We fit tires for plants that build side-by-side off-road vehicles, and we make our own gear for those sites. Our fitters lift up to 34 kg by hand, a tire every minute or so for two shifts, and backs are giving out. I want a hand-guided pneumatic manipulator arm that takes the weight while one person steers. It picks a tire off the floor, keeps it lying flat and sets it on the fitting table. Tires are 560 to 690 mm across and 200 to 240 mm wide. We need 3,048 mm of reach from the middle of its stand with the tire about 1 m up. On the floor 2.4 m will do. Give me at least 1.2 m of lift and 270 degrees of swing. The fitter's hands shouldn't go below 750 mm, even for a tire on the floor.

We can bolt to the floor but can't hang anything from the customer's roof, and the ceiling is at 4 m. Each station has dry air at 0.6 MPa on a G1/2 hose, and no electricity. If the air fails, the arm stays where it is and keeps the tire. Nobody should be able to let go of a tire in mid-air by pressing the wrong thing. Keep the whole machine under 600 kg so our small forklift can place it.

We'll build 20 a year and I'd like each to cost us no more than about 15,000 dollars, parts and labor. The shop is welders and machinists. We have no heat treatment, and our reamers stop at 25 mm.

The designer's answer:

**What the arm has to carry**

The payload is 34 kg, or 334 N. What hangs beyond the lift pivots counts for more: I estimate 70 kg for head, drop tube, handles and gripper, and 39 kg for the lift beam with its rod and cylinder. With the arm straight, and about 160 N allowed for jerks at the gripper, the swing axis sees about 5.5 kN m and the elbow about 2.05 kN m. Both rise and fall with every tire, so fatigue counts. I also allow a careless side push of 200 N at the gripper.

**Getting 1.2 m of lift under a 4 m ceiling**

The stand is a floor column, since the roof can't be used. A rigid mast sliding at the end of a jointed boom is the obvious lift. From a boom just above head height, at 2.1 m, its top would rise to about 3.3 m, so it fits. But a 200 N push at the floor puts some 400 N m into its guide, which must still run freely over 1.2 m, and the guide's weight hangs at full reach. It loses.

Instead a level boom of 1,524 mm carries a second, lifting arm under its tip. That arm is a parallelogram: a 1,344 mm beam with a levelling rod 120 mm above it, which keeps the head plumb and the tire flat. With offsets of 70 and 110 mm the reach is 3,048 mm. From 40 degrees down to 25 degrees up it lifts 1,344 × (sin 40 + sin 25) = 1,432 mm. The price is an arc: at the floor the reach shrinks to 2,734 mm, which the brief allows.

**No motors on swing, elbow and swivel**

The three vertical axes are pushed by hand. Powered axes would cost more and make the fitter follow the machine. Each turns on two tapered roller bearings. At the swing they sit 306 mm apart, so each takes 5.5 / 0.306 = 18 kN. At the elbow they sit 120 mm apart and take 17 kN.

A free arm drifts if its axes lean. Under load the column leans about 2.2 mrad and the boom bends another 1.8, which at the elbow makes 2,050 × 0.0040 = 8 N m. Four jack screws in the elbow's flange plumb the axis. A spring-applied caliper parks each axis when the air goes.

**Lifting with one constant pressure**

The lift needs 104 × 9.81 × 1.344 = 1,370 N m for head, tool and tire, plus about 210 for the beam: 1,580 N m.

The cylinder's rear pin lies 133 mm straight below the lift pivot, and its rod pushes on a lug 870 mm out and 117 mm below the beam's line. It therefore stays nearly parallel to the beam, and its leverage falls with the load's. The two agree within 2 percent over the whole travel, so one pressure balances the arm at any height.

A single cylinder of that force would need a 195 mm bore. At the bottom of the travel only 58 mm lie between its axis and the underside of the beam, so it doesn't fit. Four 100 mm stages in tandem do, between 110 mm end caps. Their area is 29,900 mm², and 0.5 MPa gives 1,990 N m.

With no lever pressed a blocking valve shuts and the arm floats on its trapped air, at about 0.28 MPa empty and 0.40 MPa with a full load. The same valve holds the arm if the supply fails.

**Holding a tire by its tread**

Suction cups would leak on a ribbed sidewall, and curved jaws suit one diameter. Three upright pins swing in on arms, and links to a common ring keep them centered. They run from 486 to 789 mm across, which leaves about 50 mm on each side of the largest tire.

Each 40 mm cylinder pulls 1,056 mm² × 0.6 MPa = 633 N, and the linkage turns that into about 600 N a pin on a 560 mm tire. At a friction of 0.4 the pins need 334 / 3 / 0.4 = 278 N each.

On a 770 mm tire, larger than any in the brief, a pin would see 940 N at 182 mm, or 164 MPa in its 22 mm journal at every grip. With no heat treatment here, the pins are turned from 42CrMo4 bar bought already hardened and tempered. The cylinder's bush on that journal needs a 25 mm seat, the largest we can ream; the 28 mm seats in the pivot sleeves must be bored.

Pilot check valves keep the pins shut if a tube is lost. Gripping takes two levers. Release passes an interlock that opens only when the lift cylinder has fallen below 0.24 MPa, less than the empty arm needs, so the tire must be standing on something. A sensor on one grip cylinder bypasses it when the pins have closed on nothing. An arm on its bottom stop needs no pressure either, so the drop tube is long enough to bring the gripper down to 200 mm, where even the narrowest tire stands on the floor. With a tube 70 mm shorter that tire would hang 70 mm up, and let go from there it can still crush a foot.

**Handles that don't follow the tire down**

Handles fixed near the gripper would be 395 mm above the floor at the bottom. Fixed 370 mm higher, they would reach 2.2 m at the top. So the handlebar rides on a bought profile rail with 450 mm of travel. A small air cylinder cancels its weight, and a rod lock opens only while up or down is pressed.

**Steel, and how it is made**

At 20 a year nothing justifies tooling. Plates are laser cut, tubes sawn and spindles turned, then welded. The flanges of swing and elbow, the bearing seats and most threads are machined after welding, which removes the distortion.

The boom is a 152 × 178 × 5 mm box in S355. It sees about 33 MPa at its root, so stiffness governs. Aluminium would save some 25 kg, but it bends three times as much and costs more. The column is a 203 mm square tube with a 6 mm wall, on a 550 mm base plate. Tipping pulls each of two anchors with about 5.5 / (2 × 0.48) = 6 kN; whether the customer's slab holds that must be checked at each site. Of the parts we make, only the gripper's two plates and the handlebar clamps are aluminium; each kilogram at the gripper adds 30 N m at the swing.

Bearings, cylinders, brake calipers, rail, rod ends and valves are bought.

**Air lines across turning joints**

The swing stops at ±159 degrees and the elbow at ±150 on rubber buffers, and the swivel at about ±157 on a sleeved pin. No joint turns right round, so plain hose loops do instead of rotary unions. One 28 mm bundle follows the boom to the valves on the lift cylinder. A second follows the beam and hangs free below the head, so that it can wind round the drop tube.

**Building and servicing it**

The column is anchored and levelled. The swing hub is preloaded on the bench, bolted on, and takes the boom. Elbow, beam, head, rod and cylinder follow, then the drop tube with its swivel, the handle slide and the gripper. A worn hub is changed as a unit. A bleed valve with a gauge lowers the arm for lock-out, and the inlet valve takes a padlock.

**Check against the brief**

- Payload 34 kg: met by the lift, with about a quarter in hand at both ends of travel. The pins' friction on real treads is to be tested.
- Reach: met, 3,048 mm with the arm level and the gripper's underside at 1,064 mm; 2,734 mm at the floor.
- Lift: met, 1,432 mm. Swing: met, 317 degrees.
- Tires: met. At the bottom the pins' tips are 18 mm and the gripper's underside 200 mm above the floor.
- Hands above 750 mm: met, with the bar's middle at 765 mm and the grips about 30 mm higher when the gripper is at the bottom and the handle slid right up.
- Ceiling: met; the hose over the raised head reaches about 3.52 m.
- Mass: met on an estimate of 450 to 510 kg, to be weighed.
- Air only, G1/2: met.
- Air loss, and release in mid-air: provided for, except for a guard (next) and the swing brake's weak hold (below); to be tested on each machine. The interlock sits only 0.04 MPa under the empty arm's pressure and must be set with care. Each pin's check valve also has a manual release button that bypasses the interlock. It needs a guard that opens only with a tool, which isn't in the model yet.
- Duty: to be tested. The spindles are 90 mm (swing) and 60 mm (elbow) thick, and their shoulder roots carry 77 and 97 MPa before stress concentration. The bearings' corners allow only a 2 and a 1.5 mm radius there. With spindles of 80 and 55 mm I estimate fatigue margins of just 1.1 and 1.2, too little over people's heads. By 1.1 × (90/80)³ and 1.2 × (60/55)³ both margins come to about 1.5, allowing for the elbow's relatively sharper root. The fatigue of the welds is still to be worked out before release.
- 15,000 dollars: not costed; the bought parts must be priced and the shop hours estimated before we build. Hand-moved axes, stock steel and the absence of electrics serve it.

Two more points stay open. The handle can't pass the gripper, so at the top of the lift the hands are at about 1.78 m. How high they must go in use depends on the fitting table, whose height we have to ask for. And the swing brake holds 1,400 × 2 × 0.35 × 0.12 = 118 N m, so 39 N at full reach pushes it round: it parks the arm but doesn't lock it. Unless the buyer agrees that this counts as staying put without air, the swing needs a stronger caliper or a larger disc.

design.py (build123d, millimetres) builds the pieces and their assembly, and ends with product, the parts list, where each made piece names the folder of its shop programs. Its other words: bodies: what moves as one, the first standing still; joins: how the copies of a body hold; joints: a tree, each at 0 in the pose drawn; stops: copies that meet at the end of a range; loops: pins that close a linkage; cables: drawn only; order: each copy with the way it comes from, and how far; show: about six seconds of the product at work; stands: false if it is held, hung or bolted down; mounted: what a wall, door or bench holds; carries: the load of its use; yearly: how many are made in a year; spec: the ratings, loads, sizes and flows of such a product; drives: what moves each axis; tools: tool points with their payload. Part 1 of 4:

FILE: design.py
"""Hand-guided pneumatic tire manipulator: 34 kg at a reach of 3048 mm."""
import math
from collections import namedtuple
from functools import cache

from build123d import *


# ---------------------------------------------------------------- axes
BOOM_REACH, POST_OUT, BEAM_REACH, HEAD_OUT = 1524, 70, 1344, 110
PIVOT_HIGH, DROP = 2680, 1616  # lift pivot over the floor; gripper under the head's pivot
SWING, ELBOW, LIFT, SWIVEL = -64, -124, -13.5, -172
SWING_MIDDLE, ELBOW_LIMIT, LIFT_DOWN, LIFT_UP = -90, 150, -40, 25
PAYLOAD = 34
PLAY = 0.4  # round a spigot in a cut hole
LEAD = 1  # lead-in chamfers
FACING = 2  # milled off the bolted flanges of swing and elbow after welding, square to their spigots
BUSH_PRESS, RUBBER_PRESS = 0.04, 0.3  # oversize of bushes, and of rubber-cased seals
CLEAR = {4: 4.5, 5: 5.5, 6: 6.6, 8: 9, 10: 11, 12: 13.5, 16: 17.5, 20: 22}
PITCH = {3: 0.5, 4: 0.7, 5: 0.8, 6: 1, 8: 1.25, 10: 1.5, 12: 1.75, 16: 2, 20: 2.5}

# ---------------------------------------------------------------- pedestal
BASE, BASE_T, BASE_R, ANCHOR_AT, JACK_AT, VENT = 550, 25, 50, 208, 240, 40
COLUMN, COLUMN_WALL, COLUMN_R, COLUMN_TOP = 203, 6, 16, 2572
GUSSET_FOOT, GUSSET_HIGH, GUSSET_TOE, GUSSET_T = 121, 750, 8, 12
CROWN, CROWN_T, CROWN_R, CROWN_BOLT_AT = 356, 25 - FACING, 20, 145
INLET_HIGH, INLET_BOLTS = 1800, [(-8, 22), (8, 22)]

# ---------------------------------------------------------------- the three swing bearings
# Each: two tapered roller bearings back to back, a lip seal and a self-locking nut. z runs in from the sealed mouth.
Hub = namedtuple("Hub", "series d outer width cup corner land seal_d seal_w nut_d nut_h pitch far length body spigot grams")
SWING_HUB = Hub("32018 X", 90, 140, 32, 24, 2, 110, 150, 12, 120, 18, 2, 320, 439, 170, 160, 1750)
ELBOW_HUB = Hub("32012 X", 60, 95, 23, 17.5, 1.5, 70, 100, 10, 80, 13, 2, 132, 186, 127, 120, 590)
SWIVEL_HUB = Hub("32008 X", 40, 68, 19, 14.5, 1, 50, 72, 8, 58, 11, 1.5, 165, 228, 90, 86, 270)
SEAL_GAP, COLLAR_GAP, CUP_SHOULDER, RELIEF, THREAD_OUT = 2, 4, 4.5, 5, 5
BEARING_PRESS = 0.03  # the cups and the first cone; the second cone slides under its nut
SWING_MOUTH, ELBOW_MOUTH, SWIVEL_MOUTH = 3029, 2890, -76
SWING_COLLAR, SWING_PILOT, RISER_STEP = 114, 95, 166
SWIVEL_COLLAR, SWIVEL_PILOT, PILOT_IN = 60, 40, 4

# Brake discs and calipers
DISC_T, BRAKE_GAP = 8, 34  # the disc lies this far from the face that carries its caliper
SWING_DISC, ELBOW_DISC, SWIVEL_DISC = 130, 108, 100  # radii
CALIPER_BOLTS, CALIPER_HIGH, CALIPER_JAW, CALIPER_TAIL, CALIPER_WIDE = [(32, -20), (32, 20)], 60, 22, 50, 62
PAD_AT, PAD_D, PAD_HIGH, PAD_LIFT = -10, 20, 15, 1

# End stops. On swing and elbow a post meets the buffer on either face of a fin; on the swivel two pins meet
SWING_STOP, SWIVEL_STOP = 220, 60  # radii; the elbow's follows from its range
STRIKER_D, STRIKER_HIGH, STRIKER_SPIGOT, STRIKER_IN, STRIKER_EAR = 40, 130, 30, 18, 32
FIN_T, FIN_ROOT, FIN_END, CUSHION_D, CUSHION_LONG, CUSHION_AT, CUSHION_STUD = 20, 110, 30, 50, 50, 104, 40
STOP_D, STOP_HIGH, STOP_SPIGOT, BUMPER_D, BUMPER_BORE, BUMPER_HIGH = 20, 22, 12, 28, 19, 16

# ---------------------------------------------------------------- boom
BOOM_W, BOOM_H, BOOM_WALL, BOOM_R, BOOM_UNDER = 152, 178, 5, 10, 3090
BOOM_TAIL, BOOM_TIP, BOOM_MITRE, CAP_T, CAP_INSET = 85, 1596, 45, 5, 3
FLANGE_D, FLANGE_T, FLANGE_PCD, FLANGE_BOLTS = 360, 25 - FACING, 304, 8
TIP, TIP_T, TIP_R, TIP_BOLT_AT = 216, 20 - FACING, 14, 90
TIP_JACKS = [(x, y) for x in (-70, 70) for y in (-60, 60)]  # they plumb the elbow's axis
FILTER_AT, FILTER_HIGH, FILTER_BOLTS, FILTER_OUT = 280, 3205, [(-25, 42), (25, 42)], 42
BOOM_CLIPS, BOOM_CLIP_Y, BOOM_VENT = (800, 1050, 1300), -45, 6

# ---------------------------------------------------------------- elbow post and parallelogram
POST_D, POST_FOOT, POST_FLAT, POST_FLAT_TOP = 76, 2505, 30, 150
SHELF_T, ELBOW_SHELF_T, SHELF_OUT, SHELF_WIDE = 10, 20, 162, 104
ROD_UP, RAM_DOWN = 120, 133  # levelling rod above, cylinder below the lift pivot
LUG_T, LUG_GAP, LUG_R, BOSS_R, EYE_PIN = 10, 21.6, 20, 34, 16
EYE_BOLT = 45  # its shoulder is longer than fork and washer, so the nut never pinches the fork
SLEEVE_D, SLEEVE_LONG, SLEEVE_BORE, PIN_D, PIN_PLAY = 45, 72.4, 28, 25, 0.04
PIN_CAP_D, PIN_CAP_T, PIN_TAP, PIN_OUT = 44, 6, 23, 0.4
BEAM_W, BEAM_H, BEAM_WALL, BEAM_R, BEAM_SHORT = 76, 89, 4, 8, 58
CHEEK_H, CHEEK_LONG, CHEEK_T = 76, 138, 12
RAM_LUG_AT, RAM_LUG_DOWN, RAM_LUG_W, PAD_LONG, PAD_WIDE, PAD_T = 870, 117, 72, 170, 58, 12
BEAM_CLIPS, BEAM_CLIP_Y = (280, 490, 700, 910, 1110), 24
ROD_D, ROD_BORE, ROD_SHORT, ROD_TAP = 25, 14, 42, 34

# Lift cylinder: four stages in tandem, bore 100
RAM_BORE, RAM_BARREL, RAM_CAP, RAM_CAP_T, RAM_TIE_AT, RAM_ROD = 100, 105, 110, 28, 44.5, 25
RAM_STROKE, RAM_STAGES, RAM_PISTON, RAM_BAFFLE = 143, 4, 10, 8
RAM_EYE_OUT, RAM_EYE_T, RAM_PLATE_T, RAM_EYE_BUSH = 35, 20, 15, 18
RAM_BACK = RAM_EYE_OUT + RAM_PLATE_T
RAM_LONG = 2 * RAM_CAP_T + RAM_STAGES * (RAM_STROKE + RAM_PISTON) + (RAM_STAGES - 1) * RAM_BAFFLE
BOX_LOW, BOX_HIGH, BOX_FAR, BOX_SIDE, BOX_LONG, COVER_T = -74, 60, -60, 114, 168, 2
COVER_SCREWS, COVER_TAP, COVER_FACE = (76, 102), 11, 118
PANEL_Y, PANEL_T, PANEL_LONG = 56, 5, 202
VALVE_HIGH, PORT_HIGH, COLLET = 30, 18, 6
HEADER_AT, SELECTOR_AT, REGULATORS_AT = (232, -6), (80, -58), [(160, 43), (160, -50)]
HEADER_BOLTS, HEADER_MAIN, HEADER_PILOTS, SELECTOR_PORTS = [(0, -26), (0, 26)], 8, (-42, 0, 42), (-11, 0, 11)
BLOCKER_D, BLOCKER_AXIS, BLOCKER_OUT, BLOCKER_PILOT, BOOSTER, BOOSTER_NECK, BOOSTER_PILOT = 26, 24, 26, 49, 50, 4, 21
VALVE_BOLTS, REGULATOR_BOLTS = [(-20, 0), (20, 0)], [(-11, -11), (11, 11)]

# ---------------------------------------------------------------- head
HEAD_FACE, HEAD_T, HEAD_W, HEAD_LOW, HEAD_HIGH = 41, 12, 136, -80, 152
HEAD_BOLTS = [(y, z) for y in (-54, 54) for z in (-34, 116)]
HEAD_DOWELS, DOWEL_D, DOWEL_TIGHT = [(-54, 40), (54, 40)], 8, 7.98
SADDLE_R, SADDLE_GAP, SHELF_UP, SADDLE_DOWN = 56, 50, 8, 6
BUFFER_D, BUFFER_ALONG, BUFFER_NOSE = 32, 75, 13

# ---------------------------------------------------------------- drop tube and handle slide (z from the gripper's underside)
DROP_W, DROP_WALL, DROP_R = 64, 3, 6
FOOT_T, FOOT_R, FOOT_BOLT_AT, FOOT_WAIST, FOOT_HOLLOW = 10, 14, 44, 40, 26
DROP_CLIPS = (340, 620, 900)  # above them the bundle hangs free, to wind round the tube with the swivel
SLIDE_OUT, SLIDE_DOWN, SLIDE_UP = 310, 80, 370
BRACKET_W, BRACKET_H, BRACKET_WALL, BRACKET_R, BRACKET_UNDER = 44, 76, 4, 6, 630
GUARD_WALL, GUARD_R, GUARD_TOP, GUARD_PORT = 2, 4, 1236, 20
NOSE_W, NOSE_LONG, NOSE_T, NOSE_D, NOSE_THREAD = 78, 112, 10, 22, 22
SEAT_T, SEAT_BOLTS = 8, [(-30, -40), (30, -40)]  # the plate that carries the balancer
LOCK_FLATS, LOCK_LONG, LOCK_AXIS, LOCK_OUT, LOCK_JAW, LOCK_LIFT, LOCK_TURN = 34, 44, 28, 48, 10, 0.5, 195  # rod lock
BACK_W, BACK_T, BACK_LOW, BACK_HIGH = 76, 10, 596, 760
CARRIAGES, CARRIAGE_BOLTS = (639, 717), [(x, z) for x in (-26.5, 26.5) for z in (-20, 20)]  # HGW20 flanged carriage
RAIL_W, RAIL_H, RAIL_LONG, RAIL_PITCH, RAIL_STACK, RAIL_SEAT = 20, 17.5, 660, 60, 30, 9  # HGR20 profile rail
BAR_W, BAR_T, BAR_LONG, BAR_UNDER = 32, 12, 670, 175
BALANCER_BORE, BALANCER_D, BALANCER_CAP, BALANCER_PISTON, BALANCER_ROD, BALANCER_PORT = 25, 30, 35, 12, 10, 16
GRIP_VALVE_AT, SHUTTLE_AT, FLOAT_REGULATOR_AT = (84, 668), (168, 668), (244, 680)
BAR_VALVES = 65, 125, 185  # bleed, brake and stop valve, up the back of the slide bar
STEM_W, STEM_T, STEM_HOLE, HANDLE_OUT, CLAMP_AT = 56, 10, 12.5, 470, 16
CLAMP_LONG, CLAMP_HIGH, CLAMP_T, CLAMP_SLIT, CLAMP_BOLT_AT = 50, 20, 20, 1, 18
HANDLE_D, HANDLE_WALL, HANDLE_MIDDLE, HANDLE_BEND, HANDLE_R, HANDLE_LEG, HANDLE_TILT = 22, 2, 110, 15, 66, 240, 40
HAND_GRIP_D, HAND_GRIP_BORE, HAND_GRIP_LONG, THUMB_AT, THUMB_PIVOT, THUMB_SWING = 30, 21.2, 125, 85, 49, 12
THUMB_WIDE, THUMB_APART = 44, 20  # two levers on each valve

# ---------------------------------------------------------------- gripper
PLATE_T, PLATE_GAP, SIGHT_R, HUB_R, SPOKE_W, SPOKE_ANGLE, WINDOW_R = 10, 36, 150, 82, 58, 10, 12
BLADES = (0, 120, 240)
PIVOT_R, PIVOT_ANGLE, EYE_R, EYE_ANGLE = 281, 51, 294, 59  # arm pivots; the cylinders' rod eyes
BLADE_R, BLADE_CURVE, EDGE_ANGLE, HEEL_R, NOTCH, TIP_ROUND = 190, 500, 64, 21, 30, 14
ARM_LONG, ARM_ANGLE, ARM_T, ARM_FLOAT, ARM_ROOT, ARM_END = 212, -64.5, 8, 2, 22, 19
GRIP_SHUT, GRIP_OPEN, LINK_SEAT, LINK_SHOULDER = -3, 47.5, 3, 10
WEB_W, WEB_FROM, WEB_LONG = 25, 25, 160  # it closes each arm against the twist from its pin
CRANK, CRANK_ANGLE, CRANK_END = 70, -28, 12
HUB_D, HUB_BORE, HUB_PRESS, HUB_OUT, PLATE_POST, EYE_POST, EYE_SPACER = 24, 18, 0.04, 0.8, 16, 12, 20
POST_SEAT, POST_LEAD = 3.5, 0.3  # the plate posts are let into both plates
RING_OUT, RING_PIN_R, RING_PIN_ANGLE, LINK_T, LINK_END, LINK_PIN = 174, 162, 86, 8, 10, 8
ROLLER_ANGLE, ROLLER_D, ROLLER_RIM, ROLLER_NECK, ROLLER_PLAY = 114, 26, 32, 22, 0.4
FINGER_LONG, FINGER_D, FINGER_TOE, FINGER_FLARE = 194, 28, 32, 100
FINGER_JOURNAL, FINGER_SEAT, FINGER_STUD, FINGER_FILLET, FINGER_KEY, FINGER_SOCKET = 22, 14, 12, 6, 5, 6
FINGER_NECK = 1  # under the arm, where the pin's 45 degree cone meets its journal
FINGER_SINK = FINGER_JOURNAL + 3  # the lower arm is countersunk for the fillet
FINGER_GROOVES, FINGER_PITCH, GROOVE_W, GROOVE_DEEP = 7, 12, 1, 0.5
JAW_BORE, JAW_BODY, JAW_STROKE, JAW_CAP, JAW_TAIL, JAW_PISTON, JAW_ROD = 40, 50, 175, 19, 25, 12, 16
JAW_PORTS, JAW_TEE, JAW_BOLT_AT, JAW_BOSS = (15, 221), 18, 18.5, 6
HOME_SENSOR_AT = (15, JAW_BODY / 2, JAW_TAIL + JAW_PISTON / 2)  # over the piston when it is drawn right in
BARREL_EYE_R, BARREL_EYE_T, BARREL_EYE_BUSH, BARREL_EYE_NECK, BARREL_EYE_LONG, BARREL_STUD_IN = 16, 15, 25, 18, 27, 14
BARREL_EYE_NUT = BARREL_EYE_LONG + 5
BIG_EYE_NUT, SMALL_EYE_NUT = 34, 32  # centre of a rod end to the far face of its lock nut

HOSE_D, CLIP_HIGH, CLIP_STUD = 28, 21, 3
SPLITTER_BOLTS, GRIP_SPLITTER_AT, HANDLE_SPLITTER_AT = [(-12, 0), (12, 0)], (116, -170), (0, 425)


# ---------------------------------------------------------------- sizes that follow
def polar(r, angle, about=(0, 0)):
    return about[0] + r * math.cos(math.radians(angle)), about[1] + r * math.sin(math.radians(angle))


def turned_by(point, angle):
    return polar(math.hypot(*point), heading((0, 0), point) + angle)


def heading(a, b):
    return math.degrees(math.atan2(b[1] - a[1], b[0] - a[0]))


def corners(at):
    return [(x, y) for x in (-at, at) for y in (-at, at)]


def shifted(points, by):
    return [(x + by[0], y + by[1]) for x, y in points]


def mirrored(points, by):
    """A valve's holes, seen from the back of the face that carries it."""
    return [(by[0] + x, by[1] - y) for x, y in points]


def stop_angle(radius):
    """Between a bare stop pin and a sleeved one when they touch."""
    return 2 * math.degrees(math.asin((STOP_D + BUMPER_D) / 4 / radius))


def jaw_line(grip):
    """Length and heading of a grip cylinder, from its rod's eye to its pin."""
    pin = polar(ARM_LONG, ARM_ANGLE + grip, PIVOT)
    return math.dist(JAW_EYE, pin), heading(JAW_EYE, pin)


def ram_length(lift):
    return math.dist((0, -RAM_DOWN), turned_by((RAM_LUG_AT, -RAM_LUG_DOWN), lift))


HUB_PLATE_TOP = COLUMN_TOP + 2 * CROWN_T
FLANGE_UNDER = BOOM_UNDER - 2 * FLANGE_T
BOOM_MIDDLE, BOOM_TOP = BOOM_UNDER + BOOM_H / 2, BOOM_UNDER + BOOM_H
BOOM_NOSE = BOOM_TIP - BOOM_H / 2 * math.tan(math.radians(BOOM_MITRE))
RISER_ENDS = SWING_MOUTH - (FLANGE_UNDER - BRAKE_GAP - DISC_T), SWING_HUB.length - (SWING_MOUTH - HUB_PLATE_TOP)  # lengths of each housing's two spigots
ELBOW_HOUSING_ENDS, SWIVEL_HOUSING_ENDS = (DISC_T, TIP_T + PILOT_IN), (SHELF_UP + SHELF_T, SADDLE_DOWN + SHELF_T)
BRACKET_HOLES = [(z - BRACKET_UNDER - BRACKET_H / 2, y) for y, z in mirrored(REGULATOR_BOLTS, FLOAT_REGULATOR_AT)
                 + [p for spot in (GRIP_VALVE_AT, SHUTTLE_AT) for p in mirrored(VALVE_BOLTS, spot)]]
BAR_HOLES = [high + along for high in BAR_VALVES for along, _ in VALVE_BOLTS]
FLANGE_HOLES = [polar(FLANGE_PCD / 2, (k + 0.5) * 360 / FLANGE_BOLTS) for k in range(FLANGE_BOLTS)]
STRIKER_ASIDE = FIN_T / 2 + CUSHION_LONG + STRIKER_D / 2  # from the middle of the fin, as the post touches a buffer
ELBOW_STOP, SWING_LIMIT = STRIKER_ASIDE / math.sin(math.radians(ELBOW_LIMIT)), 180 - math.degrees(math.asin(STRIKER_ASIDE / SWING_STOP))
SWING_FIN, ELBOW_FIN = (round(math.sqrt(r**2 - STRIKER_ASIDE**2)) + 5 for r in (SWING_STOP, ELBOW_STOP))  # radii of the buffers
SWIVEL_SHELF = SWIVEL_MOUTH + SHELF_UP
DROP_TOP = DROP + SWIVEL_SHELF - BRAKE_GAP - DISC_T
BUFFER_AT = turned_by((-BUFFER_ALONG, -(BEAM_H + BUFFER_D) / 2), LIFT_UP)
RAM_ANGLE = heading((0, -RAM_DOWN), turned_by((RAM_LUG_AT, -RAM_LUG_DOWN), LIFT))
GRIPPER_TOP = 2 * PLATE_T + PLATE_GAP
BACK_AT = SLIDE_OUT + BRACKET_W / 2
RAIL_BACK = BACK_AT + BACK_T + RAIL_STACK
RAIL_HOLES = [BAR_LONG / 2 + (k - RAIL_LONG // RAIL_PITCH // 2) * RAIL_PITCH for k in range(RAIL_LONG // RAIL_PITCH)]
CLAMP_HOLES = [(x, HANDLE_OUT + y) for x in (-CLAMP_AT, CLAMP_AT) for y in (-CLAMP_BOLT_AT, CLAMP_BOLT_AT)]
PIVOT, EYE = polar(PIVOT_R, PIVOT_ANGLE), polar(EYE_R, EYE_ANGLE)
FINGER, CRANK_PIN = polar(ARM_LONG, ARM_ANGLE, PIVOT), polar(CRANK, ARM_ANGLE + CRANK_ANGLE, PIVOT)
JAW_EYE = turned_by(EYE, -BLADES[1])  # each cylinder pulls from the heel of the blade before
(JAW_SPAN, JAW_ANGLE), (JAW_SHUT, SHUT_ANGLE) = jaw_line(0), jaw_line(GRIP_SHUT)
JAW_LONG = JAW_TAIL + JAW_PISTON + JAW_STROKE
RING_PIN = polar(RING_PIN_R, RING_PIN_ANGLE)
LINK_LONG = math.dist(CRANK_PIN, RING_PIN)
ROLLER_AT = polar(RING_OUT + ROLLER_D / 2 + ROLLER_PLAY, ROLLER_ANGLE)
ARM_UNDER, ARM_GAP = PLATE_T + ARM_FLOAT, PLATE_GAP - 2 * (ARM_FLOAT + ARM_T)
BIG_POSTS = [turned_by(p, a) for a in BLADES for p in (PIVOT, ROLLER_AT)]
PIVOT_POSTS, ROLLER_POSTS = BIG_POSTS[::2], BIG_POSTS[1::2]
EYE_POSTS = [turned_by(EYE, a) for a in BLADES]
BELOW, ABOVE = (Align.CENTER, Align.CENTER, Align.MAX), (Align.CENTER, Align.CENTER, Align.MIN)


# ---------------------------------------------------------------- sketches and features that many pieces share
def belt(*rounds):
    """The outline that runs anticlockwise round (x, y, radius): a negative radius is a hollow, 0 a corner."""
    ways = [heading(a, b) + math.degrees(math.asin((a[2] - b[2]) / math.dist(a[:2], b[:2]))) for a, b in zip(rounds, rounds[1:] + rounds[:1])]
    with BuildSketch() as sketch:
        with BuildLine():
            for k, (x, y, r) in enumerate(rounds):
                come, go, after = ways[k - 1], ways[k], rounds[(k + 1) % len(rounds)]
                if r:
                    turn = (go - come) % 360 if r > 0 else -((come - go) % 360)
                    ThreePointArc(*(polar(r, come + turn * f - 90, (x, y)) for f in (0, 0.5, 1)))
                Line(polar(r, go - 90, (x, y)), polar(after[2], go - 90, after))
        make_face()
    return sketch.sketch


def half_section(*points):
    """Radius and height of each corner of a turned piece."""
    with BuildSketch(Plane.XZ) as sketch:
        with BuildLine():
            Polyline(*points, close=True)
        make_face()
    return sketch.sketch


def ring_section(bore, outside, low, high, lead=0.5):
    a, b = bore / 2, outside / 2
    return half_section((a + lead, low), (b - lead, low), (b, low + lead), (b, high - lead), (b - lead, high), (a + lead, high), (a, high - lead),
                        (a, low + lead))


def box_section(wide, high, wall, radius):
    with BuildSketch() as sketch:
        RectangleRounded(wide, high, radius)
        RectangleRounded(wide - 2 * wall, high - 2 * wall, radius - wall, mode=Mode.SUBTRACT)
    return sketch.sketch


def at(point, z=(0, 0, 1), x=None):
    """A place: its origin, and where its z and x point."""
    return Location(Plane(point, x_dir=x or ((0, 1, 0) if abs(z[0]) > 0.9 else (1, 0, 0)), z_dir=z))


def holes(d, spots):
    """Through holes, square to a flat piece."""
    with Locations(*spots):
        Hole(d / 2)


def drilled(d, places, depth):
    with Locations(*places):
        Cylinder(d / 2, depth, align=BELOW, mode=Mode.SUBTRACT)


def tapped(d, places, depth):
    """A blind thread, with the tap drill three pitches deeper."""
    core, run = d - PITCH[d], depth + 3 * PITCH[d]
    drilled(d, places, depth)
    drilled(core, places, run)
    with Locations(*(place * Pos(0, 0, -run) for place in places)):
        Cone(0, core / 2, core / 2 / math.tan(math.radians(59)), align=BELOW, mode=Mode.SUBTRACT)


def studs(d, places, length):
    with Locations(*places):
        Cylinder(d / 2, length, align=ABOVE)


def sunk_d(d):
    return 2.24 * d  # head of ISO 10642


X, Y, Z, NX, NY, NZ = (1, 0, 0), (0, 1, 0), (0, 0, 1), (-1, 0, 0), (0, -1, 0), (0, 0, -1)


# ================================================================ made pieces: pedestal
@cache
def make_base_plate():
    with BuildPart() as plate:
        with BuildSketch():
            RectangleRounded(BASE, BASE, BASE_R)
        extrude(amount=BASE_T)
        holes(CLEAR[20], corners(ANCHOR_AT))
        holes(12, [polar(JACK_AT, a) for a in range(0, 360, 90)])  # levelling screws, M12
        holes(VENT, [(0, 0)])
    return plate.part


@cache
def make_column():
    with BuildPart() as column:
        extrude(box_section(COLUMN, COLUMN, COLUMN_WALL, COLUMN_R), COLUMN_TOP - BASE_T)
        drilled(6, [at((x, COLUMN / 2, INLET_HIGH - BASE_T - z), Y) for x, z in INLET_BOLTS], COLUMN_WALL)  # air inlet, M6
    return column.part


@cache
def make_gusset():
    with BuildPart() as gusset:
        extrude(belt((0, 0, 0), (GUSSET_FOOT, 0, 0), (GUSSET_FOOT, GUSSET_TOE, 0), (GUSSET_TOE, GUSSET_HIGH, 0), (0, GUSSET_HIGH, 0)), GUSSET_T)
    return gusset.part


def crown_plate(hole):
    with BuildPart() as plate:
        with BuildSketch():
            RectangleRounded(CROWN, CROWN, CROWN_R)
        extrude(amount=CROWN_T)
        holes(SWING_HUB.spigot + PLAY, [(0, 0)])
        holes(hole, corners(CROWN_BOLT_AT))
    return plate.part


@cache
def make_top_plate():
    return crown_plate(20)  # tapped M20


@cache
def make_hub_plate():
    return crown_plate(CLEAR[20])


# ================================================================ made pieces: swing bearings
def nipple_spot(hub):
    return at((0, -hub.body / 2, hub.length // 2), NY)


def housing(hub, first, first_long, last_long, plugged=False):
    """A tube with a spigot at each end; inside, a seal seat and two cup seats."""
    seal, cup, middle = hub.seal_d / 2, (hub.outer - BEARING_PRESS) / 2, hub.outer / 2 - CUP_SHOULDER
    near, mouth, end = hub.seal_w + SEAL_GAP + hub.width, hub.far + hub.width, hub.length
    wide = seal if plugged else hub.outer / 2 + 2
    with BuildPart() as tube:
        revolve(half_section(
            (seal + LEAD, 0), (first / 2 - LEAD, 0), (first / 2, LEAD), (first / 2, first_long), (hub.body / 2, first_long),
            (hub.body / 2, end - last_long), (hub.spigot / 2, end - last_long), (hub.spigot / 2, end - LEAD), (hub.spigot / 2 - LEAD, end),
            (wide + LEAD, end), (wide, end - LEAD), (wide, mouth), (cup + LEAD, mouth), (cup, mouth - LEAD), (cup, hub.far), (middle, hub.far),
            (middle, near), (cup, near), (cup, hub.seal_w + LEAD), (cup + LEAD, hub.seal_w), (seal, hub.seal_w), (seal, LEAD)), Axis.Z)
        drilled(6, [nipple_spot(hub)], hub.body / 2)  # grease nipple, M6
    return tube.part


def thread_span(hub):
    start = hub.far + hub.width + 1
    return start, start + hub.nut_h + THREAD_OUT


def journal(hub):
    """From the collar up: the seal's land, the seats of both cones, a relief and the lock nut's thread."""
    r, tight, land, seat = hub.d / 2, (hub.d + BEARING_PRESS) / 2, hub.land / 2, hub.seal_w + SEAL_GAP
    start, end = thread_span(hub)
    return [(land, -COLLAR_GAP), (land, seat - LEAD), (land - LEAD, seat), (tight, seat), (tight, seat + hub.width), (r, seat + hub.width + LEAD),
            (r, start - RELIEF), (r - 1.5, start - RELIEF), (r - 1.5, start), (r, start), (r, end - 1.5), (r - 1.5, end), (0, end)]


def round_shoulder(hub):
    """The root of the first cone's shoulder takes the largest radius that the cone's corner clears"""
    at_seat = edges().filter_by(GeomType.CIRCLE).filter_by(lambda e: math.isclose(e.arc_center.Z, hub.seal_w + SEAL_GAP))
    fillet(at_seat.sort_by(SortBy.RADIUS)[0], hub.corner)


def flanged_spindle(hub, collar, collar_from, pilot, pilot_long):
    foot = collar_from - pilot_long
    with BuildPart() as spindle:
        revolve(half_section((0, foot), (pilot / 2 - LEAD, foot), (pilot / 2, foot + LEAD), (pilot / 2, collar_from), (collar / 2, collar_from),
                             (collar / 2, -COLLAR_GAP), *journal(hub)), Axis.Z)
        round_shoulder(hub)
    return spindle.part


def brake_disc(radius, spigot, *pins):
    """The pads' track is masked from the paint."""
    with BuildPart() as disc:
        with BuildSketch():
            Circle(radius)
        extrude(amount=DISC_T)
        holes(spigot + PLAY, [(0, 0)])
        if pins:
            holes(STOP_SPIGOT + PLAY, pins)
    return disc.part


def caliper_holes(disc, angle):
    holes(8, [turned_by(p, angle) for p in shifted(CALIPER_BOLTS, (disc, 0))])  # tapped M8


@cache
def make_riser():
    return housing(SWING_HUB, RISER_STEP, *RISER_ENDS)


@cache
def make_swing_spindle():
    return flanged_spindle(SWING_HUB, SWING_COLLAR, SWING_MOUTH - FLANGE_UNDER, SWING_PILOT, FLANGE_T + PILOT_IN)


@cache
def make_swing_disc():
    return brake_disc(SWING_DISC, RISER_STEP)


@cache
def make_stop_pin():
    with BuildPart() as pin:
        revolve(half_section((0, -DISC_T + 1), (STOP_SPIGOT / 2 - 0.5, -DISC_T + 1), (STOP_SPIGOT / 2, -DISC_T + 1.5), (STOP_SPIGOT / 2, 0), (STOP_D / 2, 0),
                             (STOP_D / 2, STOP_HIGH - LEAD), (STOP_D / 2 - LEAD, STOP_HIGH), (0, STOP_HIGH)), Axis.Z)
    return pin.part


@cache
def make_stop_post():
    r, spigot = STRIKER_D / 2, STRIKER_SPIGOT / 2
    with BuildPart() as post:
        revolve(half_section((0, -STRIKER_IN), (spigot - LEAD, -STRIKER_IN), (spigot, LEAD - STRIKER_IN), (spigot, 0), (r, 0), (r, STRIKER_HIGH - LEAD),
                             (r - LEAD, STRIKER_HIGH), (0, STRIKER_HIGH)), Axis.Z)
    return post.part


def stop_fin(hub, reach):
    """It stands out from a housing's wall; x runs from the housing's axis."""
    with BuildPart() as fin:
        extrude(belt((hub.body / 2, -FIN_END, 0), (reach, 0, FIN_END), (hub.body / 2, FIN_ROOT - FIN_END, 0)), FIN_T)
        holes(10, [(reach, 0)])  # the buffers' stud, M10
    return fin.part


@cache
def make_swing_fin():
    return stop_fin(SWING_HUB, SWING_FIN)


@cache
def make_spindle_flange():
    """Its ear under the boom carries the stop post"""
    with BuildPart() as flange:
        extrude(belt((0, 0, FLANGE_D / 2), (SWING_STOP, 0, STRIKER_EAR)), FLANGE_T)
        holes(SWING_PILOT + PLAY, [(0, 0)])
        holes(CLEAR[16], FLANGE_HOLES)
        holes(STRIKER_SPIGOT + PLAY, [(SWING_STOP, 0)])
        caliper_holes(SWING_DISC, 180)
    return flange.part


# ================================================================ made pieces: boom
@cache
def make_boom_flange():
    with BuildPart() as flange:
        with BuildSketch():
            Circle(FLANGE_D / 2)
        extrude(amount=FLANGE_T)
        holes(SWING_PILOT + PLAY, [(0, 0)])
        holes(16, FLANGE_HOLES)  # tapped M16
    return flange.part


@cache
def make_boom_tube():
    """Along z from the swing axis, with y up."""
    with BuildPart() as tube:
        extrude(Pos(0, 0, -BOOM_TAIL) * box_section(BOOM_W, BOOM_H, BOOM_WALL, BOOM_R), BOOM_TAIL + BOOM_TIP)
        split(bisect_by=Plane((0, -BOOM_H / 2, BOOM_TIP), z_dir=(0, *polar(1, 90 - BOOM_MITRE))), keep=Keep.BOTTOM)
        drilled(CLIP_STUD, [at((BOOM_CLIP_Y, BOOM_H / 2, z), Y) for z in BOOM_CLIPS], BOOM_WALL)  # hose clips, tapped
        drilled(5, [at((-BOOM_W / 2, FILTER_HIGH + y - BOOM_MIDDLE, FILTER_AT + z), NX) for z, y in FILTER_BOLTS], BOOM_WALL)  # filter, M5
        drilled(BOOM_VENT, [at((0, -BOOM_H / 2, FILTER_AT), NY)], BOOM_WALL)  # vent
    return tube.part


def boom_cap(high):
    with BuildPart() as cap:
        with BuildSketch():
            RectangleRounded(BOOM_W - 2 * CAP_INSET, high - 2 * CAP_INSET, BOOM_R - CAP_INSET)
        extrude(amount=CAP_T)
    return cap.part


@cache
def make_tail_cap():
    return boom_cap(BOOM_H)


@cache
def make_nose_cap():
    return boom_cap(round(BOOM_H / math.cos(math.radians(BOOM_MITRE))) - 2)


def tip_flange(hole, *jacks):
    with BuildPart() as plate:
        with BuildSketch():
            RectangleRounded(TIP, TIP, TIP_R)
        extrude(amount=TIP_T)
        holes(ELBOW_HUB.spigot + PLAY, [(0, 0)])
        holes(hole, corners(TIP_BOLT_AT))
        if jacks:
            holes(12, jacks)  # tapped M12
    return plate.part


@cache
def make_tip_plate():
    return tip_flange(12)  # tapped M12


# ================================================================ made pieces: elbow
@cache
def make_elbow_flange():
    return tip_flange(CLEAR[12], *TIP_JACKS)


@cache
def make_elbow_housing():
    return housing(ELBOW_HUB, ELBOW_HUB.spigot, *ELBOW_HOUSING_ENDS)


@cache
def make_elbow_disc():
    return brake_disc(ELBOW_DISC, ELBOW_HUB.spigot)


@cache
def make_elbow_post():
    """Post and spindle from one bar; the lugs are welded to a milled flat."""
    foot = POST_FOOT - ELBOW_MOUTH
    with BuildPart() as post:
        revolve(half_section((0, foot), (POST_D / 2 - 2, foot), (POST_D / 2, foot + 2), (POST_D / 2, -COLLAR_GAP), *journal(ELBOW_HUB)), Axis.Z)
        round_shoulder(ELBOW_HUB)
        with Locations((POST_FLAT, 0, PIVOT_HIGH + POST_FLAT_TOP - ELBOW_MOUTH)):
            Box(POST_D, POST_D, -foot, align=(Align.MIN, Align.CENTER, Align.MAX), mode=Mode.SUBTRACT)
    return post.part


@cache
def make_elbow_fin():
    return stop_fin(ELBOW_HUB, ELBOW_FIN)


@cache
def make_elbow_shelf():
    """One leg carries the caliper; the other carries the stop post"""
    end, side = -SHELF_OUT + 16, CALIPER_WIDE / 2 - 10
    with BuildPart() as shelf:
        extrude(belt((0, 0, SHELF_WIDE / 2), (end, side, 16), (end, -side, 16), (-84, -84, -36), (0, -ELBOW_STOP, STRIKER_EAR)), ELBOW_SHELF_T)
        holes(POST_D + PLAY, [(0, 0)])
        holes(STRIKER_SPIGOT + PLAY, [(0, -ELBOW_STOP)])
        caliper_holes(ELBOW_DISC, 180)
    return shelf.part


@cache
def make_post_lug():
    """About the lift pivot; it is hollowed where the beam's end and the levelling rod's nut swing."""
    back = POST_FLAT - POST_OUT
    with BuildPart() as lug:
        extrude(belt((back, -RAM_DOWN - 32, 0), (0, -RAM_DOWN, LUG_R), (8, -RAM_DOWN / 2 - 12, -22), (0, 0, BOSS_R), (48, ROD_UP / 2 + 6, -30),
                     (0, ROD_UP, LUG_R), (back, ROD_UP + 24, 0)), LUG_T)
        holes(SLEEVE_D + PLAY, [(0, 0)])
        holes(EYE_PIN, [(0, ROD_UP), (0, -RAM_DOWN)])
    return lug.part


@cache
def make_pivot_sleeve():
    with BuildPart() as sleeve:
        revolve(ring_section(SLEEVE_BORE, SLEEVE_D, -SLEEVE_LONG / 2, SLEEVE_LONG / 2), Axis.Z)
    return sleeve.part


# ================================================================ made pieces: lift arm
@cache
def make_beam_tube():
    """Along z from the elbow's pivot, with y up."""
    with BuildPart() as tube:
        extrude(Pos(0, 0, BEAM_SHORT) * box_section(BEAM_W, BEAM_H, BEAM_WALL, BEAM_R), BEAM_REACH - 2 * BEAM_SHORT)
        drilled(CLIP_STUD, [at((BEAM_CLIP_Y, BEAM_H / 2, z), Y) for z in BEAM_CLIPS], BEAM_WALL)  # hose clips, tapped
    return tube.part


@cache
def make_cheek():
    r = CHEEK_H / 2
    with BuildPart() as cheek:
        extrude(belt((0, 0, r), (CHEEK_LONG - 8, 8 - r, 8), (CHEEK_LONG - 8, r - 8, 8)), CHEEK_T)
        holes(PIN_D, [(0, 0)])
        drilled(6, [at((0, r, CHEEK_T / 2), Y)], r)  # the pin's set screw, M6
    return cheek.part


@cache
def make_beam_pad():
    with BuildPart() as pad:
        with BuildSketch():
            RectangleRounded(PAD_LONG, PAD_WIDE, 10)
        extrude(amount=PAD_T)
    return pad.part


@cache
def make_beam_lug():
    high = RAM_LUG_DOWN - BEAM_H / 2 - PAD_T
    with BuildPart() as lug:
        extrude(belt((0, 0, LUG_R), (RAM_LUG_W * 2 / 3, high, 0), (-RAM_LUG_W / 3, high, 0)), LUG_T)
        holes(EYE_PIN, [(0, 0)])
    return lug.part


@cache
def make_pivot_pin():
    """A little longer than the fork is wide, so that the caps seat on it and leave the fork free."""
    r, end = (PIN_D - PIN_PLAY) / 2, BEAM_W / 2 + CHEEK_T + PIN_OUT
    with BuildPart() as pin:
        revolve(half_section((0, -end), (r - LEAD, -end), (r, LEAD - end), (r, end - LEAD), (r - LEAD, end), (0, end)), Axis.Z)
        tapped(8, [at((0, 0, end)), at((0, 0, -end), NZ)], PIN_TAP)
    return pin.part


@cache
def make_pin_cap():
    r, bore, sunk = PIN_CAP_D / 2, CLEAR[8] / 2, sunk_d(8) / 2
    with BuildPart() as cap:
        revolve(half_section((bore, 0), (r, 0), (r, PIN_CAP_T - LEAD), (r - LEAD, PIN_CAP_T), (sunk, PIN_CAP_T), (bore, PIN_CAP_T - sunk + bore)), Axis.Z)
    return cap.part


@cache
def make_levelling_rod():
    long = BEAM_REACH - 2 * ROD_SHORT
    with BuildPart() as rod:
        with BuildSketch():
            Circle(ROD_D / 2)
            Circle(ROD_BORE / 2, mode=Mode.SUBTRACT)
        extrude(amount=long)
        drilled(16, [at((0, 0, long)), at((0, 0, 0), NZ)], ROD_TAP)  # rod ends, M16
    return rod.part


@cache
def make_cylinder_plate():
    """It runs out to one side to carry the valve cover; under the beam it is no higher than the cylinder."""
    with BuildPart() as plate:
        with BuildSketch():
            with Locations(((BOX_FAR + BOX_SIDE) / 2, (BOX_LOW + BOX_HIGH) / 2)):
                RectangleRounded(BOX_SIDE - BOX_FAR, BOX_HIGH - BOX_LOW, 4)
            with Locations((PANEL_Y, RAM_CAP / 2)):
                Rectangle(2 * RAM_CAP, RAM_CAP, align=(Align.MAX, Align.MIN), mode=Mode.SUBTRACT)
        extrude(amount=RAM_PLATE_T)
        holes(CLEAR[10], corners(RAM_TIE_AT))  # ISO 15552, bore 100
        tapped(5, [at((x, y, RAM_PLATE_T / 2), way) for x in COVER_SCREWS for y, way in ((BOX_HIGH, Y), (BOX_LOW, NY))], COVER_TAP)
    return plate.part


@cache
def make_cylinder_eye():
    with BuildPart() as eye:
        extrude(belt((0, 0, LUG_R), (RAM_EYE_OUT, -30, 0), (RAM_EYE_OUT, 30, 0)), RAM_EYE_T)
        holes(RAM_EYE_BUSH, [(0, 0)])
    return eye.part


@cache
def make_valve_panel():
    """Notched round the cylinder's port"""
    with BuildPart() as panel:
        with BuildSketch():
            with Locations((RAM_BACK, BOX_LOW + 2)):
                Rectangle(PANEL_LONG, BOX_HIGH - BOX_LOW - 4, align=Align.MIN)
            fillet(vertices().group_by(Axis.X)[-1], 8)
            with Locations((RAM_BACK, 0)):
                SlotOverall(2 * RAM_CAP_T + 8, 36, mode=Mode.SUBTRACT)
        extrude(amount=PANEL_T)
        holes(4, shifted(HEADER_BOLTS, HEADER_AT) + shifted(VALVE_BOLTS, SELECTOR_AT)
              + [p for spot in REGULATORS_AT for p in mirrored(REGULATOR_BOLTS, spot)])  # tapped M4
    return panel.part


COVER_DEEP = COVER_FACE - PANEL_Y - PANEL_T


@cache
def make_valve_cover():
    """A channel: its face on z = 0, its two flanges up."""
    wide = BOX_HIGH - BOX_LOW
    with BuildPart() as cover:
        with BuildSketch(Plane.YZ):
            with Locations((0, COVER_DEEP)):
                RectangleRounded(wide + 2 * COVER_T, 2 * COVER_DEEP, 2 * COVER_T)
                RectangleRounded(wide, 2 * (COVER_DEEP - COVER_T), COVER_T, mode=Mode.SUBTRACT)
        extrude(amount=BOX_LONG)
        split(bisect_by=Plane.XY.offset(COVER_DEEP), keep=Keep.BOTTOM)
        drilled(CLEAR[5], [at((RAM_PLATE_T / 2, side * (wide / 2 + COVER_T), COVER_FACE - y), (0, side, 0)) for y in COVER_SCREWS for side in (-1, 1)], COVER_T)
    return cover.part


# ================================================================ made pieces: head
def head_plate(hole, dowel):
    with BuildPart() as plate:
        with BuildSketch():
            with Locations((0, (HEAD_LOW + HEAD_HIGH) / 2)):
                RectangleRounded(HEAD_W, HEAD_HIGH - HEAD_LOW, 10)
        extrude(amount=HEAD_T)
        holes(hole, HEAD_BOLTS)
        holes(dowel, HEAD_DOWELS)
    return plate.part


@cache
def make_head_plate():
    return head_plate(10, DOWEL_TIGHT)  # tapped M10


@cache
def make_swivel_plate():
    return head_plate(CLEAR[10], DOWEL_D)


@cache
def make_head_lug():
    """About the beam's pivot; its chin carries the buffer that cushions the top of the lift."""
    with BuildPart() as lug:
        extrude(belt((HEAD_FACE, HEAD_LOW + 6, 0), (HEAD_FACE, ROD_UP + 24, 0), (0, ROD_UP, LUG_R), (-42, ROD_UP / 2 + 8, -30),
                     (0, 0, BOSS_R - 2), (-26, -54, -16), (*BUFFER_AT, BUFFER_NOSE)), LUG_T)
        holes(SLEEVE_D + PLAY, [(0, 0)])
        holes(EYE_PIN, [(0, ROD_UP)])
        holes(CLEAR[10], [BUFFER_AT])
    return lug.part


SADDLE_BACK = HEAD_FACE + 2 * HEAD_T - HEAD_OUT


def housing_seat():
    """Open toward the plate that the housing lies against."""
    holes(SWIVEL_HUB.spigot + PLAY, [(0, 0)])
    with Locations((SADDLE_BACK, 0)):
        Box(SADDLE_GAP, SADDLE_GAP, SHELF_T, align=ABOVE, mode=Mode.SUBTRACT)


@cache
def make_saddle():
    with BuildPart() as saddle:
        extrude(belt((0, 0, SADDLE_R), (SADDLE_BACK, HEAD_W / 2 - 8, 0), (SADDLE_BACK, 8 - HEAD_W / 2, 0)), SHELF_T)
        housing_seat()
    return saddle.part


@cache
def make_swivel_shelf():
    end, side = SHELF_OUT - 16, CALIPER_WIDE / 2 - 10
    with BuildPart() as shelf:
        extrude(belt((0, 0, SADDLE_R + 2), (SADDLE_BACK, HEAD_W / 2 - 8, 0), (SADDLE_BACK, 8 - HEAD_W / 2, 0)), SHELF_T)
        extrude(belt((0, 0, SADDLE_R - 12), (end, -side, 16), (end, side, 16)), SHELF_T)
        housing_seat()
        holes(STOP_SPIGOT + PLAY, [(SWIVEL_STOP, 0)])
        caliper_holes(SWIVEL_DISC, 0)
    return shelf.part


@cache
def make_swivel_housing():
    return housing(SWIVEL_HUB, SWIVEL_HUB.spigot, *SWIVEL_HOUSING_ENDS, plugged=True)


@cache
def make_swivel_spindle():
    return flanged_spindle(SWIVEL_HUB, SWIVEL_COLLAR, SHELF_UP - BRAKE_GAP, SWIVEL_PILOT, DISC_T + PILOT_IN)


@cache
def make_swivel_disc():
    return brake_disc(SWIVEL_DISC, SWIVEL_PILOT, (0, -SWIVEL_STOP))


# ================================================================ made pieces: drop tube and handles
DROP_FOOT = GRIPPER_TOP + FOOT_T


@cache
def make_drop_tube():
    with BuildPart() as tube:
        extrude(box_section(DROP_W, DROP_W, DROP_WALL, DROP_R), DROP_TOP - DROP_FOOT)
        drilled(CLIP_STUD, [at((DROP_W / 2, 0, z - DROP_FOOT), X) for z in DROP_CLIPS], DROP_WALL)  # hose clips, tapped
    return tube.part


@cache
def make_gripper_flange():
    """A lobe for each bolt."""
    side = (FOOT_BOLT_AT, -FOOT_BOLT_AT, FOOT_R), (FOOT_WAIST + FOOT_HOLLOW, 0, -FOOT_HOLLOW)
    with BuildPart() as flange:
        extrude(belt(*((*turned_by((x, y), a), r) for a in range(0, 360, 90) for x, y, r in side)), FOOT_T)
        holes(CLEAR[10], corners(FOOT_BOLT_AT))
        holes(12, [(0, 0)])  # vent
    return flange.part


@cache
def make_bracket_tube():
    """Along z from the drop tube's axis, with y up."""
    with BuildPart() as tube:
        extrude(Pos(0, 0, DROP_W / 2) * box_section(BRACKET_W, BRACKET_H, BRACKET_WALL, BRACKET_R), SLIDE_OUT - (BRACKET_W + DROP_W) / 2)
        drilled(4, [at((BRACKET_W / 2, y, z), X) for y, z in BRACKET_HOLES], BRACKET_WALL)  # valves, M4
    return tube.part


@cache
def make_guard():
    with BuildPart() as guard:
        extrude(box_section(BRACKET_W, BRACKET_W, GUARD_WALL, GUARD_R), GUARD_TOP - BRACKET_UNDER)
        drilled(GUARD_PORT, [at((-BRACKET_W / 2, 0, BALANCER_PORT), NX)], GUARD_WALL)
    return guard.part


@cache
def make_nose_plate():
    back, side = BRACKET_W / 2, NOSE_W / 2
    with BuildPart() as plate:
        extrude(belt((side, back, 0), (-side, back, 0), (12 - side, back + 12 - NOSE_LONG, 12), (side - 12, back + 12 - NOSE_LONG, 12)), NOSE_T)
        holes(BALANCER_D + 2, [(0, 0)])
        holes(6, SEAT_BOLTS)  # tapped M6
    return plate.part


@cache
def make_balancer_plate():
    """Balancer and rod lock are screwed together through it on the bench, and go up into the guard as one."""
    with BuildPart() as plate:
        extrude(belt((0, 0, BRACKET_W / 2 - 2), *((*p, 12) for p in SEAT_BOLTS)), SEAT_T)
        holes(NOSE_D + 0.5, [(0, 0)])  # ISO 6432, bore 25
        holes(CLEAR[6], SEAT_BOLTS)
    return plate.part


@cache
def make_carriage_plate():
    with BuildPart() as plate:
        with BuildSketch():
            with Locations((0, (BACK_LOW + BACK_HIGH) / 2)):
                RectangleRounded(BACK_W, BACK_HIGH - BACK_LOW, 8)
        extrude(amount=BACK_T)
        holes(5, [p for z in CARRIAGES for p in shifted(CARRIAGE_BOLTS, (0, z))])  # tapped M5
    return plate.part


@cache
def make_slide_bar():
    with BuildPart() as bar:
        with BuildSketch():
            Rectangle(BAR_W, BAR_T)
        extrude(amount=BAR_LONG)
        drilled(5, [at((0, -BAR_T / 2, z), NY) for z in RAIL_HOLES], BAR_T)  # rail, M5
        drilled(4, [at((0, BAR_T / 2, z), Y) for z in BAR_HOLES], BAR_T)  # valves, M4
    return bar.part


@cache
def make_handle_stem():
    end, side = HANDLE_OUT + CLAMP_LONG / 2 - 6, STEM_W / 2 - 8
    with BuildPart() as stem:
        extrude(belt((0, SLIDE_OUT, 18), (side, end, 8), (-side, end, 8)), STEM_T)
        holes(STEM_HOLE, [(0, SLIDE_OUT)])  # wide, so that the balancer's rod is set in line with the rail
        holes(6, CLAMP_HOLES)  # tapped M6
        holes(4, shifted(SPLITTER_BOLTS, HANDLE_SPLITTER_AT))  # tapped M4
    return stem.part

@cache
def make_clamp_half():
    """About the handlebar's axis; two halves leave a slit for the screws to draw."""
    with BuildPart() as half:
        with BuildSketch():
            with Locations((0, CLAMP_SLIT / 2)):
                Rectangle(CLAMP_LONG, CLAMP_HIGH - CLAMP_SLIT / 2, align=(Align.CENTER, Align.MIN))
            fillet(vertices().group_by(Axis.Y)[-1], 1.5)
            Circle(HANDLE_D / 2, mode=Mode.SUBTRACT)
        extrude(amount=CLAMP_T)
        drilled(CLEAR[6], [at((x, CLAMP_HIGH, CLAMP_T / 2), Y) for x in (-CLAMP_BOLT_AT, CLAMP_BOLT_AT)], CLAMP_HIGH)
    return half.part


HANDLE_KNEE = polar(HANDLE_R, HANDLE_BEND - 90, (HANDLE_MIDDLE / 2, HANDLE_R))
HANDLE_END = polar(HANDLE_LEG, HANDLE_BEND, HANDLE_KNEE)


@cache
def make_handlebar():
    (kx, ky), (ex, ey), half = HANDLE_KNEE, HANDLE_END, HANDLE_MIDDLE / 2
    with BuildPart() as bar:
        with BuildLine() as path:
            Line((-ex, ey), (-kx, ky))
            RadiusArc((-kx, ky), (-half, 0), -HANDLE_R)
            Line((-half, 0), (half, 0))
            RadiusArc((half, 0), (kx, ky), -HANDLE_R)
            Line((kx, ky), (ex, ey))
        with BuildSketch(Plane((-ex, ey, 0), z_dir=(*polar(1, -HANDLE_BEND), 0))):
            Circle(HANDLE_D / 2)
            Circle(HANDLE_D / 2 - HANDLE_WALL, mode=Mode.SUBTRACT)
        sweep(path=path.line)
    return bar.part


# ================================================================ made pieces: gripper
def crossing(point, angle, centre, radius):
    """Where the line from point at that angle first meets a circle."""
    along, aside = turned_by((centre[0] - point[0], centre[1] - point[1]), -angle)
    return polar(along - math.sqrt(radius**2 - aside**2), angle, point)


def pinwheel():
    """Three blades: a straight edge beside the cylinder, an arc that clears the pin, a straight back and a round heel."""
    side = polar(NOTCH, SHUT_ANGLE + 90, JAW_EYE)
    notch, root = polar(HEEL_R, SHUT_ANGLE, side), crossing(side, SHUT_ANGLE, PIVOT, BLADE_R)
    back = polar(HEEL_R, EDGE_ANGLE, EYE)
    tip = crossing(polar(2 * BLADE_R, EDGE_ANGLE - 90, back), EDGE_ANGLE + 90, PIVOT, BLADE_R)
    heel = polar(HEEL_R, SHUT_ANGLE + BLADES[1], EYE)
    with BuildSketch() as sketch:
        with BuildLine():
            for a in BLADES:
                Line(turned_by(notch, a), turned_by(root, a))
                RadiusArc(turned_by(root, a), turned_by(tip, a), -BLADE_CURVE)
                Line(turned_by(tip, a), turned_by(back, a))
                RadiusArc(turned_by(back, a), turned_by(heel, a), -HEEL_R)
                Line(turned_by(heel, a), turned_by(notch, a + BLADES[1]))
        make_face()
        for corner, radius in ((tip, TIP_ROUND), (root, TIP_ROUND), (notch, 5)):
            fillet([v for v in vertices() if abs(math.hypot(v.X, v.Y) - math.hypot(*corner)) < 0.01], radius)
    return sketch.sketch


def post_holes(face):
    for d, spots in ((8, BIG_POSTS), (6, EYE_POSTS)):
        with Locations(*(Pos(*p) * face for p in spots)):
            CounterSinkHole(CLEAR[d] / 2, sunk_d(d) / 2, counter_sink_angle=90)


def post_seats(face):
    """In a plate's inner face, masked from the paint. The pivots' seats fit closely and bear the arms' side load; the rollers' have play."""
    for d, spots in ((PLATE_POST, PIVOT_POSTS), (PLATE_POST + PLAY, ROLLER_POSTS)):
        with Locations(*(Pos(*p) * face for p in spots)):
            Hole(d / 2, POST_SEAT)
            Cone(d / 2, d / 2 + POST_LEAD, POST_LEAD, align=BELOW, mode=Mode.SUBTRACT)


@cache
def make_lower_plate():
    with BuildPart() as plate:
        extrude(pinwheel(), PLATE_T)
        holes(2 * SIGHT_R, [(0, 0)])
        post_holes(at((0, 0, 0), NZ))
        post_seats(at((0, 0, PLATE_T)))
    return plate.part


@cache
def make_upper_plate():
    with BuildPart() as plate:
        extrude(pinwheel(), PLATE_T)
        with BuildSketch():  # three windows between the spokes
            Circle(SIGHT_R)
            Circle(HUB_R, mode=Mode.SUBTRACT)
            with PolarLocations(SIGHT_R, len(BLADES), SPOKE_ANGLE):
                Rectangle(2 * SIGHT_R, SPOKE_W, mode=Mode.SUBTRACT)
            fillet(vertices(), WINDOW_R)
        extrude(amount=PLATE_T, mode=Mode.SUBTRACT)
        holes(CLEAR[10], corners(FOOT_BOLT_AT))
        holes(4, shifted([turned_by(p, 90) for p in SPLITTER_BOLTS], GRIP_SPLITTER_AT))  # tapped M4
        post_holes(at((0, 0, PLATE_T)))
        post_seats(at((0, 0, 0), NZ))
    return plate.part


@cache
def make_lower_arm():
    crank = polar(CRANK, CRANK_ANGLE)
    with BuildPart() as arm:
        extrude(belt((0, 0, ARM_ROOT), (*crank, CRANK_END), (ARM_LONG, 0, ARM_END)), ARM_T)
        holes(HUB_D, [(0, 0)])
        holes(6, [crank])  # the link's shoulder screw, M6
        with Locations(at((ARM_LONG, 0, 0), NZ)):
            CounterSinkHole(FINGER_JOURNAL / 2, FINGER_SINK / 2, counter_sink_angle=90)
    return arm.part


@cache
def make_upper_arm():
    with BuildPart() as arm:
        extrude(belt((0, 0, ARM_ROOT), (ARM_LONG, 0, ARM_END)), ARM_T)
        holes(HUB_D, [(0, 0)])
        holes(FINGER_SEAT, [(ARM_LONG, 0)])
    return arm.part


@cache
def make_arm_web():
    with BuildPart() as web:
        with BuildSketch():
            Rectangle(WEB_W, ARM_GAP)
        extrude(amount=WEB_LONG)
    return web.part


@cache
def make_arm_hub():
    """A sleeve, pressed through both plates of the welded arm."""
    end = ARM_GAP / 2 + ARM_T + HUB_OUT
    with BuildPart() as hub:
        revolve(ring_section(HUB_BORE, HUB_D + HUB_PRESS, -end, end), Axis.Z)
    return hub.part


@cache
def make_barrel_eye():
    """It hinges a grip cylinder on the pin's journal."""
    with BuildPart() as eye:
        extrude(belt((0, 0, BARREL_EYE_R), (BARREL_EYE_LONG, -BARREL_EYE_NECK / 2, 0), (BARREL_EYE_LONG, BARREL_EYE_NECK / 2, 0)), BARREL_EYE_T)
        holes(BARREL_EYE_BUSH, [(0, 0)])
        drilled(10, [at((BARREL_EYE_LONG, 0, BARREL_EYE_T / 2), X)], BARREL_EYE_LONG)  # stud, M10
    return eye.part


@cache
def make_plate_post():
    with BuildPart() as post:
        revolve(ring_section(8, PLATE_POST - PIN_PLAY, -POST_SEAT, PLATE_GAP + POST_SEAT), Axis.Z)  # tapped M8
    return post.part


EYE_STEP = (PLATE_GAP - ARM_GAP) / 2


@cache
def make_eye_post():
    r = (EYE_POST - PIN_PLAY) / 2
    with BuildPart() as post:
        revolve(half_section((3, 0), (EYE_SPACER / 2 - 0.5, 0), (EYE_SPACER / 2, 0.5), (EYE_SPACER / 2, EYE_STEP), (r, EYE_STEP),
                             (r, PLATE_GAP - 0.5), (r - 0.5, PLATE_GAP), (3, PLATE_GAP)), Axis.Z)  # tapped M6
    return post.part


@cache
def make_eye_spacer():
    with BuildPart() as spacer:
        revolve(ring_section(EYE_POST + 0.2, EYE_SPACER, 0, EYE_STEP - 0.2), Axis.Z)
    return spacer.part


@cache
def make_ring():
    with BuildPart() as ring:
        with BuildSketch():
            Circle(RING_OUT)
            Circle(SIGHT_R, mode=Mode.SUBTRACT)
        extrude(amount=ARM_T)
        holes(6, [turned_by(RING_PIN, a) for a in BLADES])  # shoulder screws, M6
    return ring.part


@cache
def make_link():
    with BuildPart() as link:
        extrude(belt((0, 0, LINK_END), (LINK_LONG, 0, LINK_END)), LINK_T)
        holes(LINK_PIN, [(0, 0), (LINK_LONG, 0)])
    return link.part


@cache
def make_roller():
    """Its groove carries the ring."""
    bore, tread, rim, neck = PLATE_POST / 2 + 0.05, ROLLER_D / 2, ROLLER_RIM / 2, ROLLER_NECK / 2
    low, high, top = ARM_FLOAT, ARM_FLOAT + ARM_T + 2 * ROLLER_PLAY, PLATE_GAP - 2 * ROLLER_PLAY
    with BuildPart() as roller:
        revolve(half_section((bore, 0), (rim, 0), (rim, low), (tread, low), (tread, high), (rim, high), (rim, high + 3), (neck, high + 3),
                             (neck, top), (bore + 0.5, top), (bore, top - 0.5)), Axis.Z)
    return roller.part


ARM_HIGH = ARM_GAP + 2 * ARM_T
FINGER_THREAD = (ARM_HIGH + 2, ARM_HIGH + 20)


@cache
def make_grip_pin():
    """The arm's underside is z = 0; it widens downward so that the tire can't slip off. It bears in both plates of the arm and blends into its journal.
    Its nut draws the journal's end against the upper plate, while a key holds it."""
    journal, seat, stud = (FINGER_JOURNAL - PIN_PLAY) / 2, (FINGER_SEAT - PIN_PLAY) / 2, FINGER_STUD / 2
    step, top, toe, cone = ARM_HIGH - ARM_T, FINGER_THREAD[1], -FINGER_LONG, -FINGER_NECK - (FINGER_D / 2 - journal)
    with BuildPart() as pin:
        with BuildSketch(Plane.XZ):
            Polygon((0, toe), (FINGER_TOE / 2 - LEAD, toe), (FINGER_TOE / 2, toe + LEAD), (FINGER_D / 2, toe + FINGER_FLARE), (FINGER_D / 2, cone),
                    (journal, -FINGER_NECK), (journal, step - 0.5), (journal - 0.5, step), (seat, step), (seat, ARM_HIGH - 2),
                    (stud, ARM_HIGH - 1), (stud, top - 1.2), (stud - 1.2, top), (0, top), align=None)
            fillet(vertices().sort_by_distance((journal, -FINGER_NECK))[0], FINGER_FILLET)
        revolve(axis=Axis.Z)
        extrude(hexagon(FINGER_KEY, top), -FINGER_SOCKET, mode=Mode.SUBTRACT)
        drilled(FINGER_KEY - 0.1, [at((0, 0, top))], FINGER_SOCKET + 1)
        for k in range(1, FINGER_GROOVES + 1):
            z, root = toe + k * FINGER_PITCH, (FINGER_TOE - (FINGER_TOE - FINGER_D) * k * FINGER_PITCH / FINGER_FLARE) / 2 - GROOVE_DEEP
            revolve(half_section((root, z), (FINGER_TOE, z), (FINGER_TOE, z + GROOVE_W), (root, z + GROOVE_W)), Axis.Z, mode=Mode.SUBTRACT)
    return pin.part


# ================================================================ bought pieces: fasteners and bearings
SOCKET_HEAD = {4: (7, 3), 5: (8.5, 4), 6: (10, 5), 8: (13, 6), 10: (16, 8), 12: (18, 10), 16: (24, 14)}  # head, key
FLATS = {10: 16, 12: 18, 16: 24, 20: 30}


def hexagon(flats, z=0):
    with BuildSketch(Plane.XY.offset(z)) as sketch:
        RegularPolygon(flats / 2, 6, major_radius=False)
    return sketch.sketch


def shank(d, length):
    return (0, -length), (d / 2 - 0.6, -length), (d / 2, 0.6 - length)
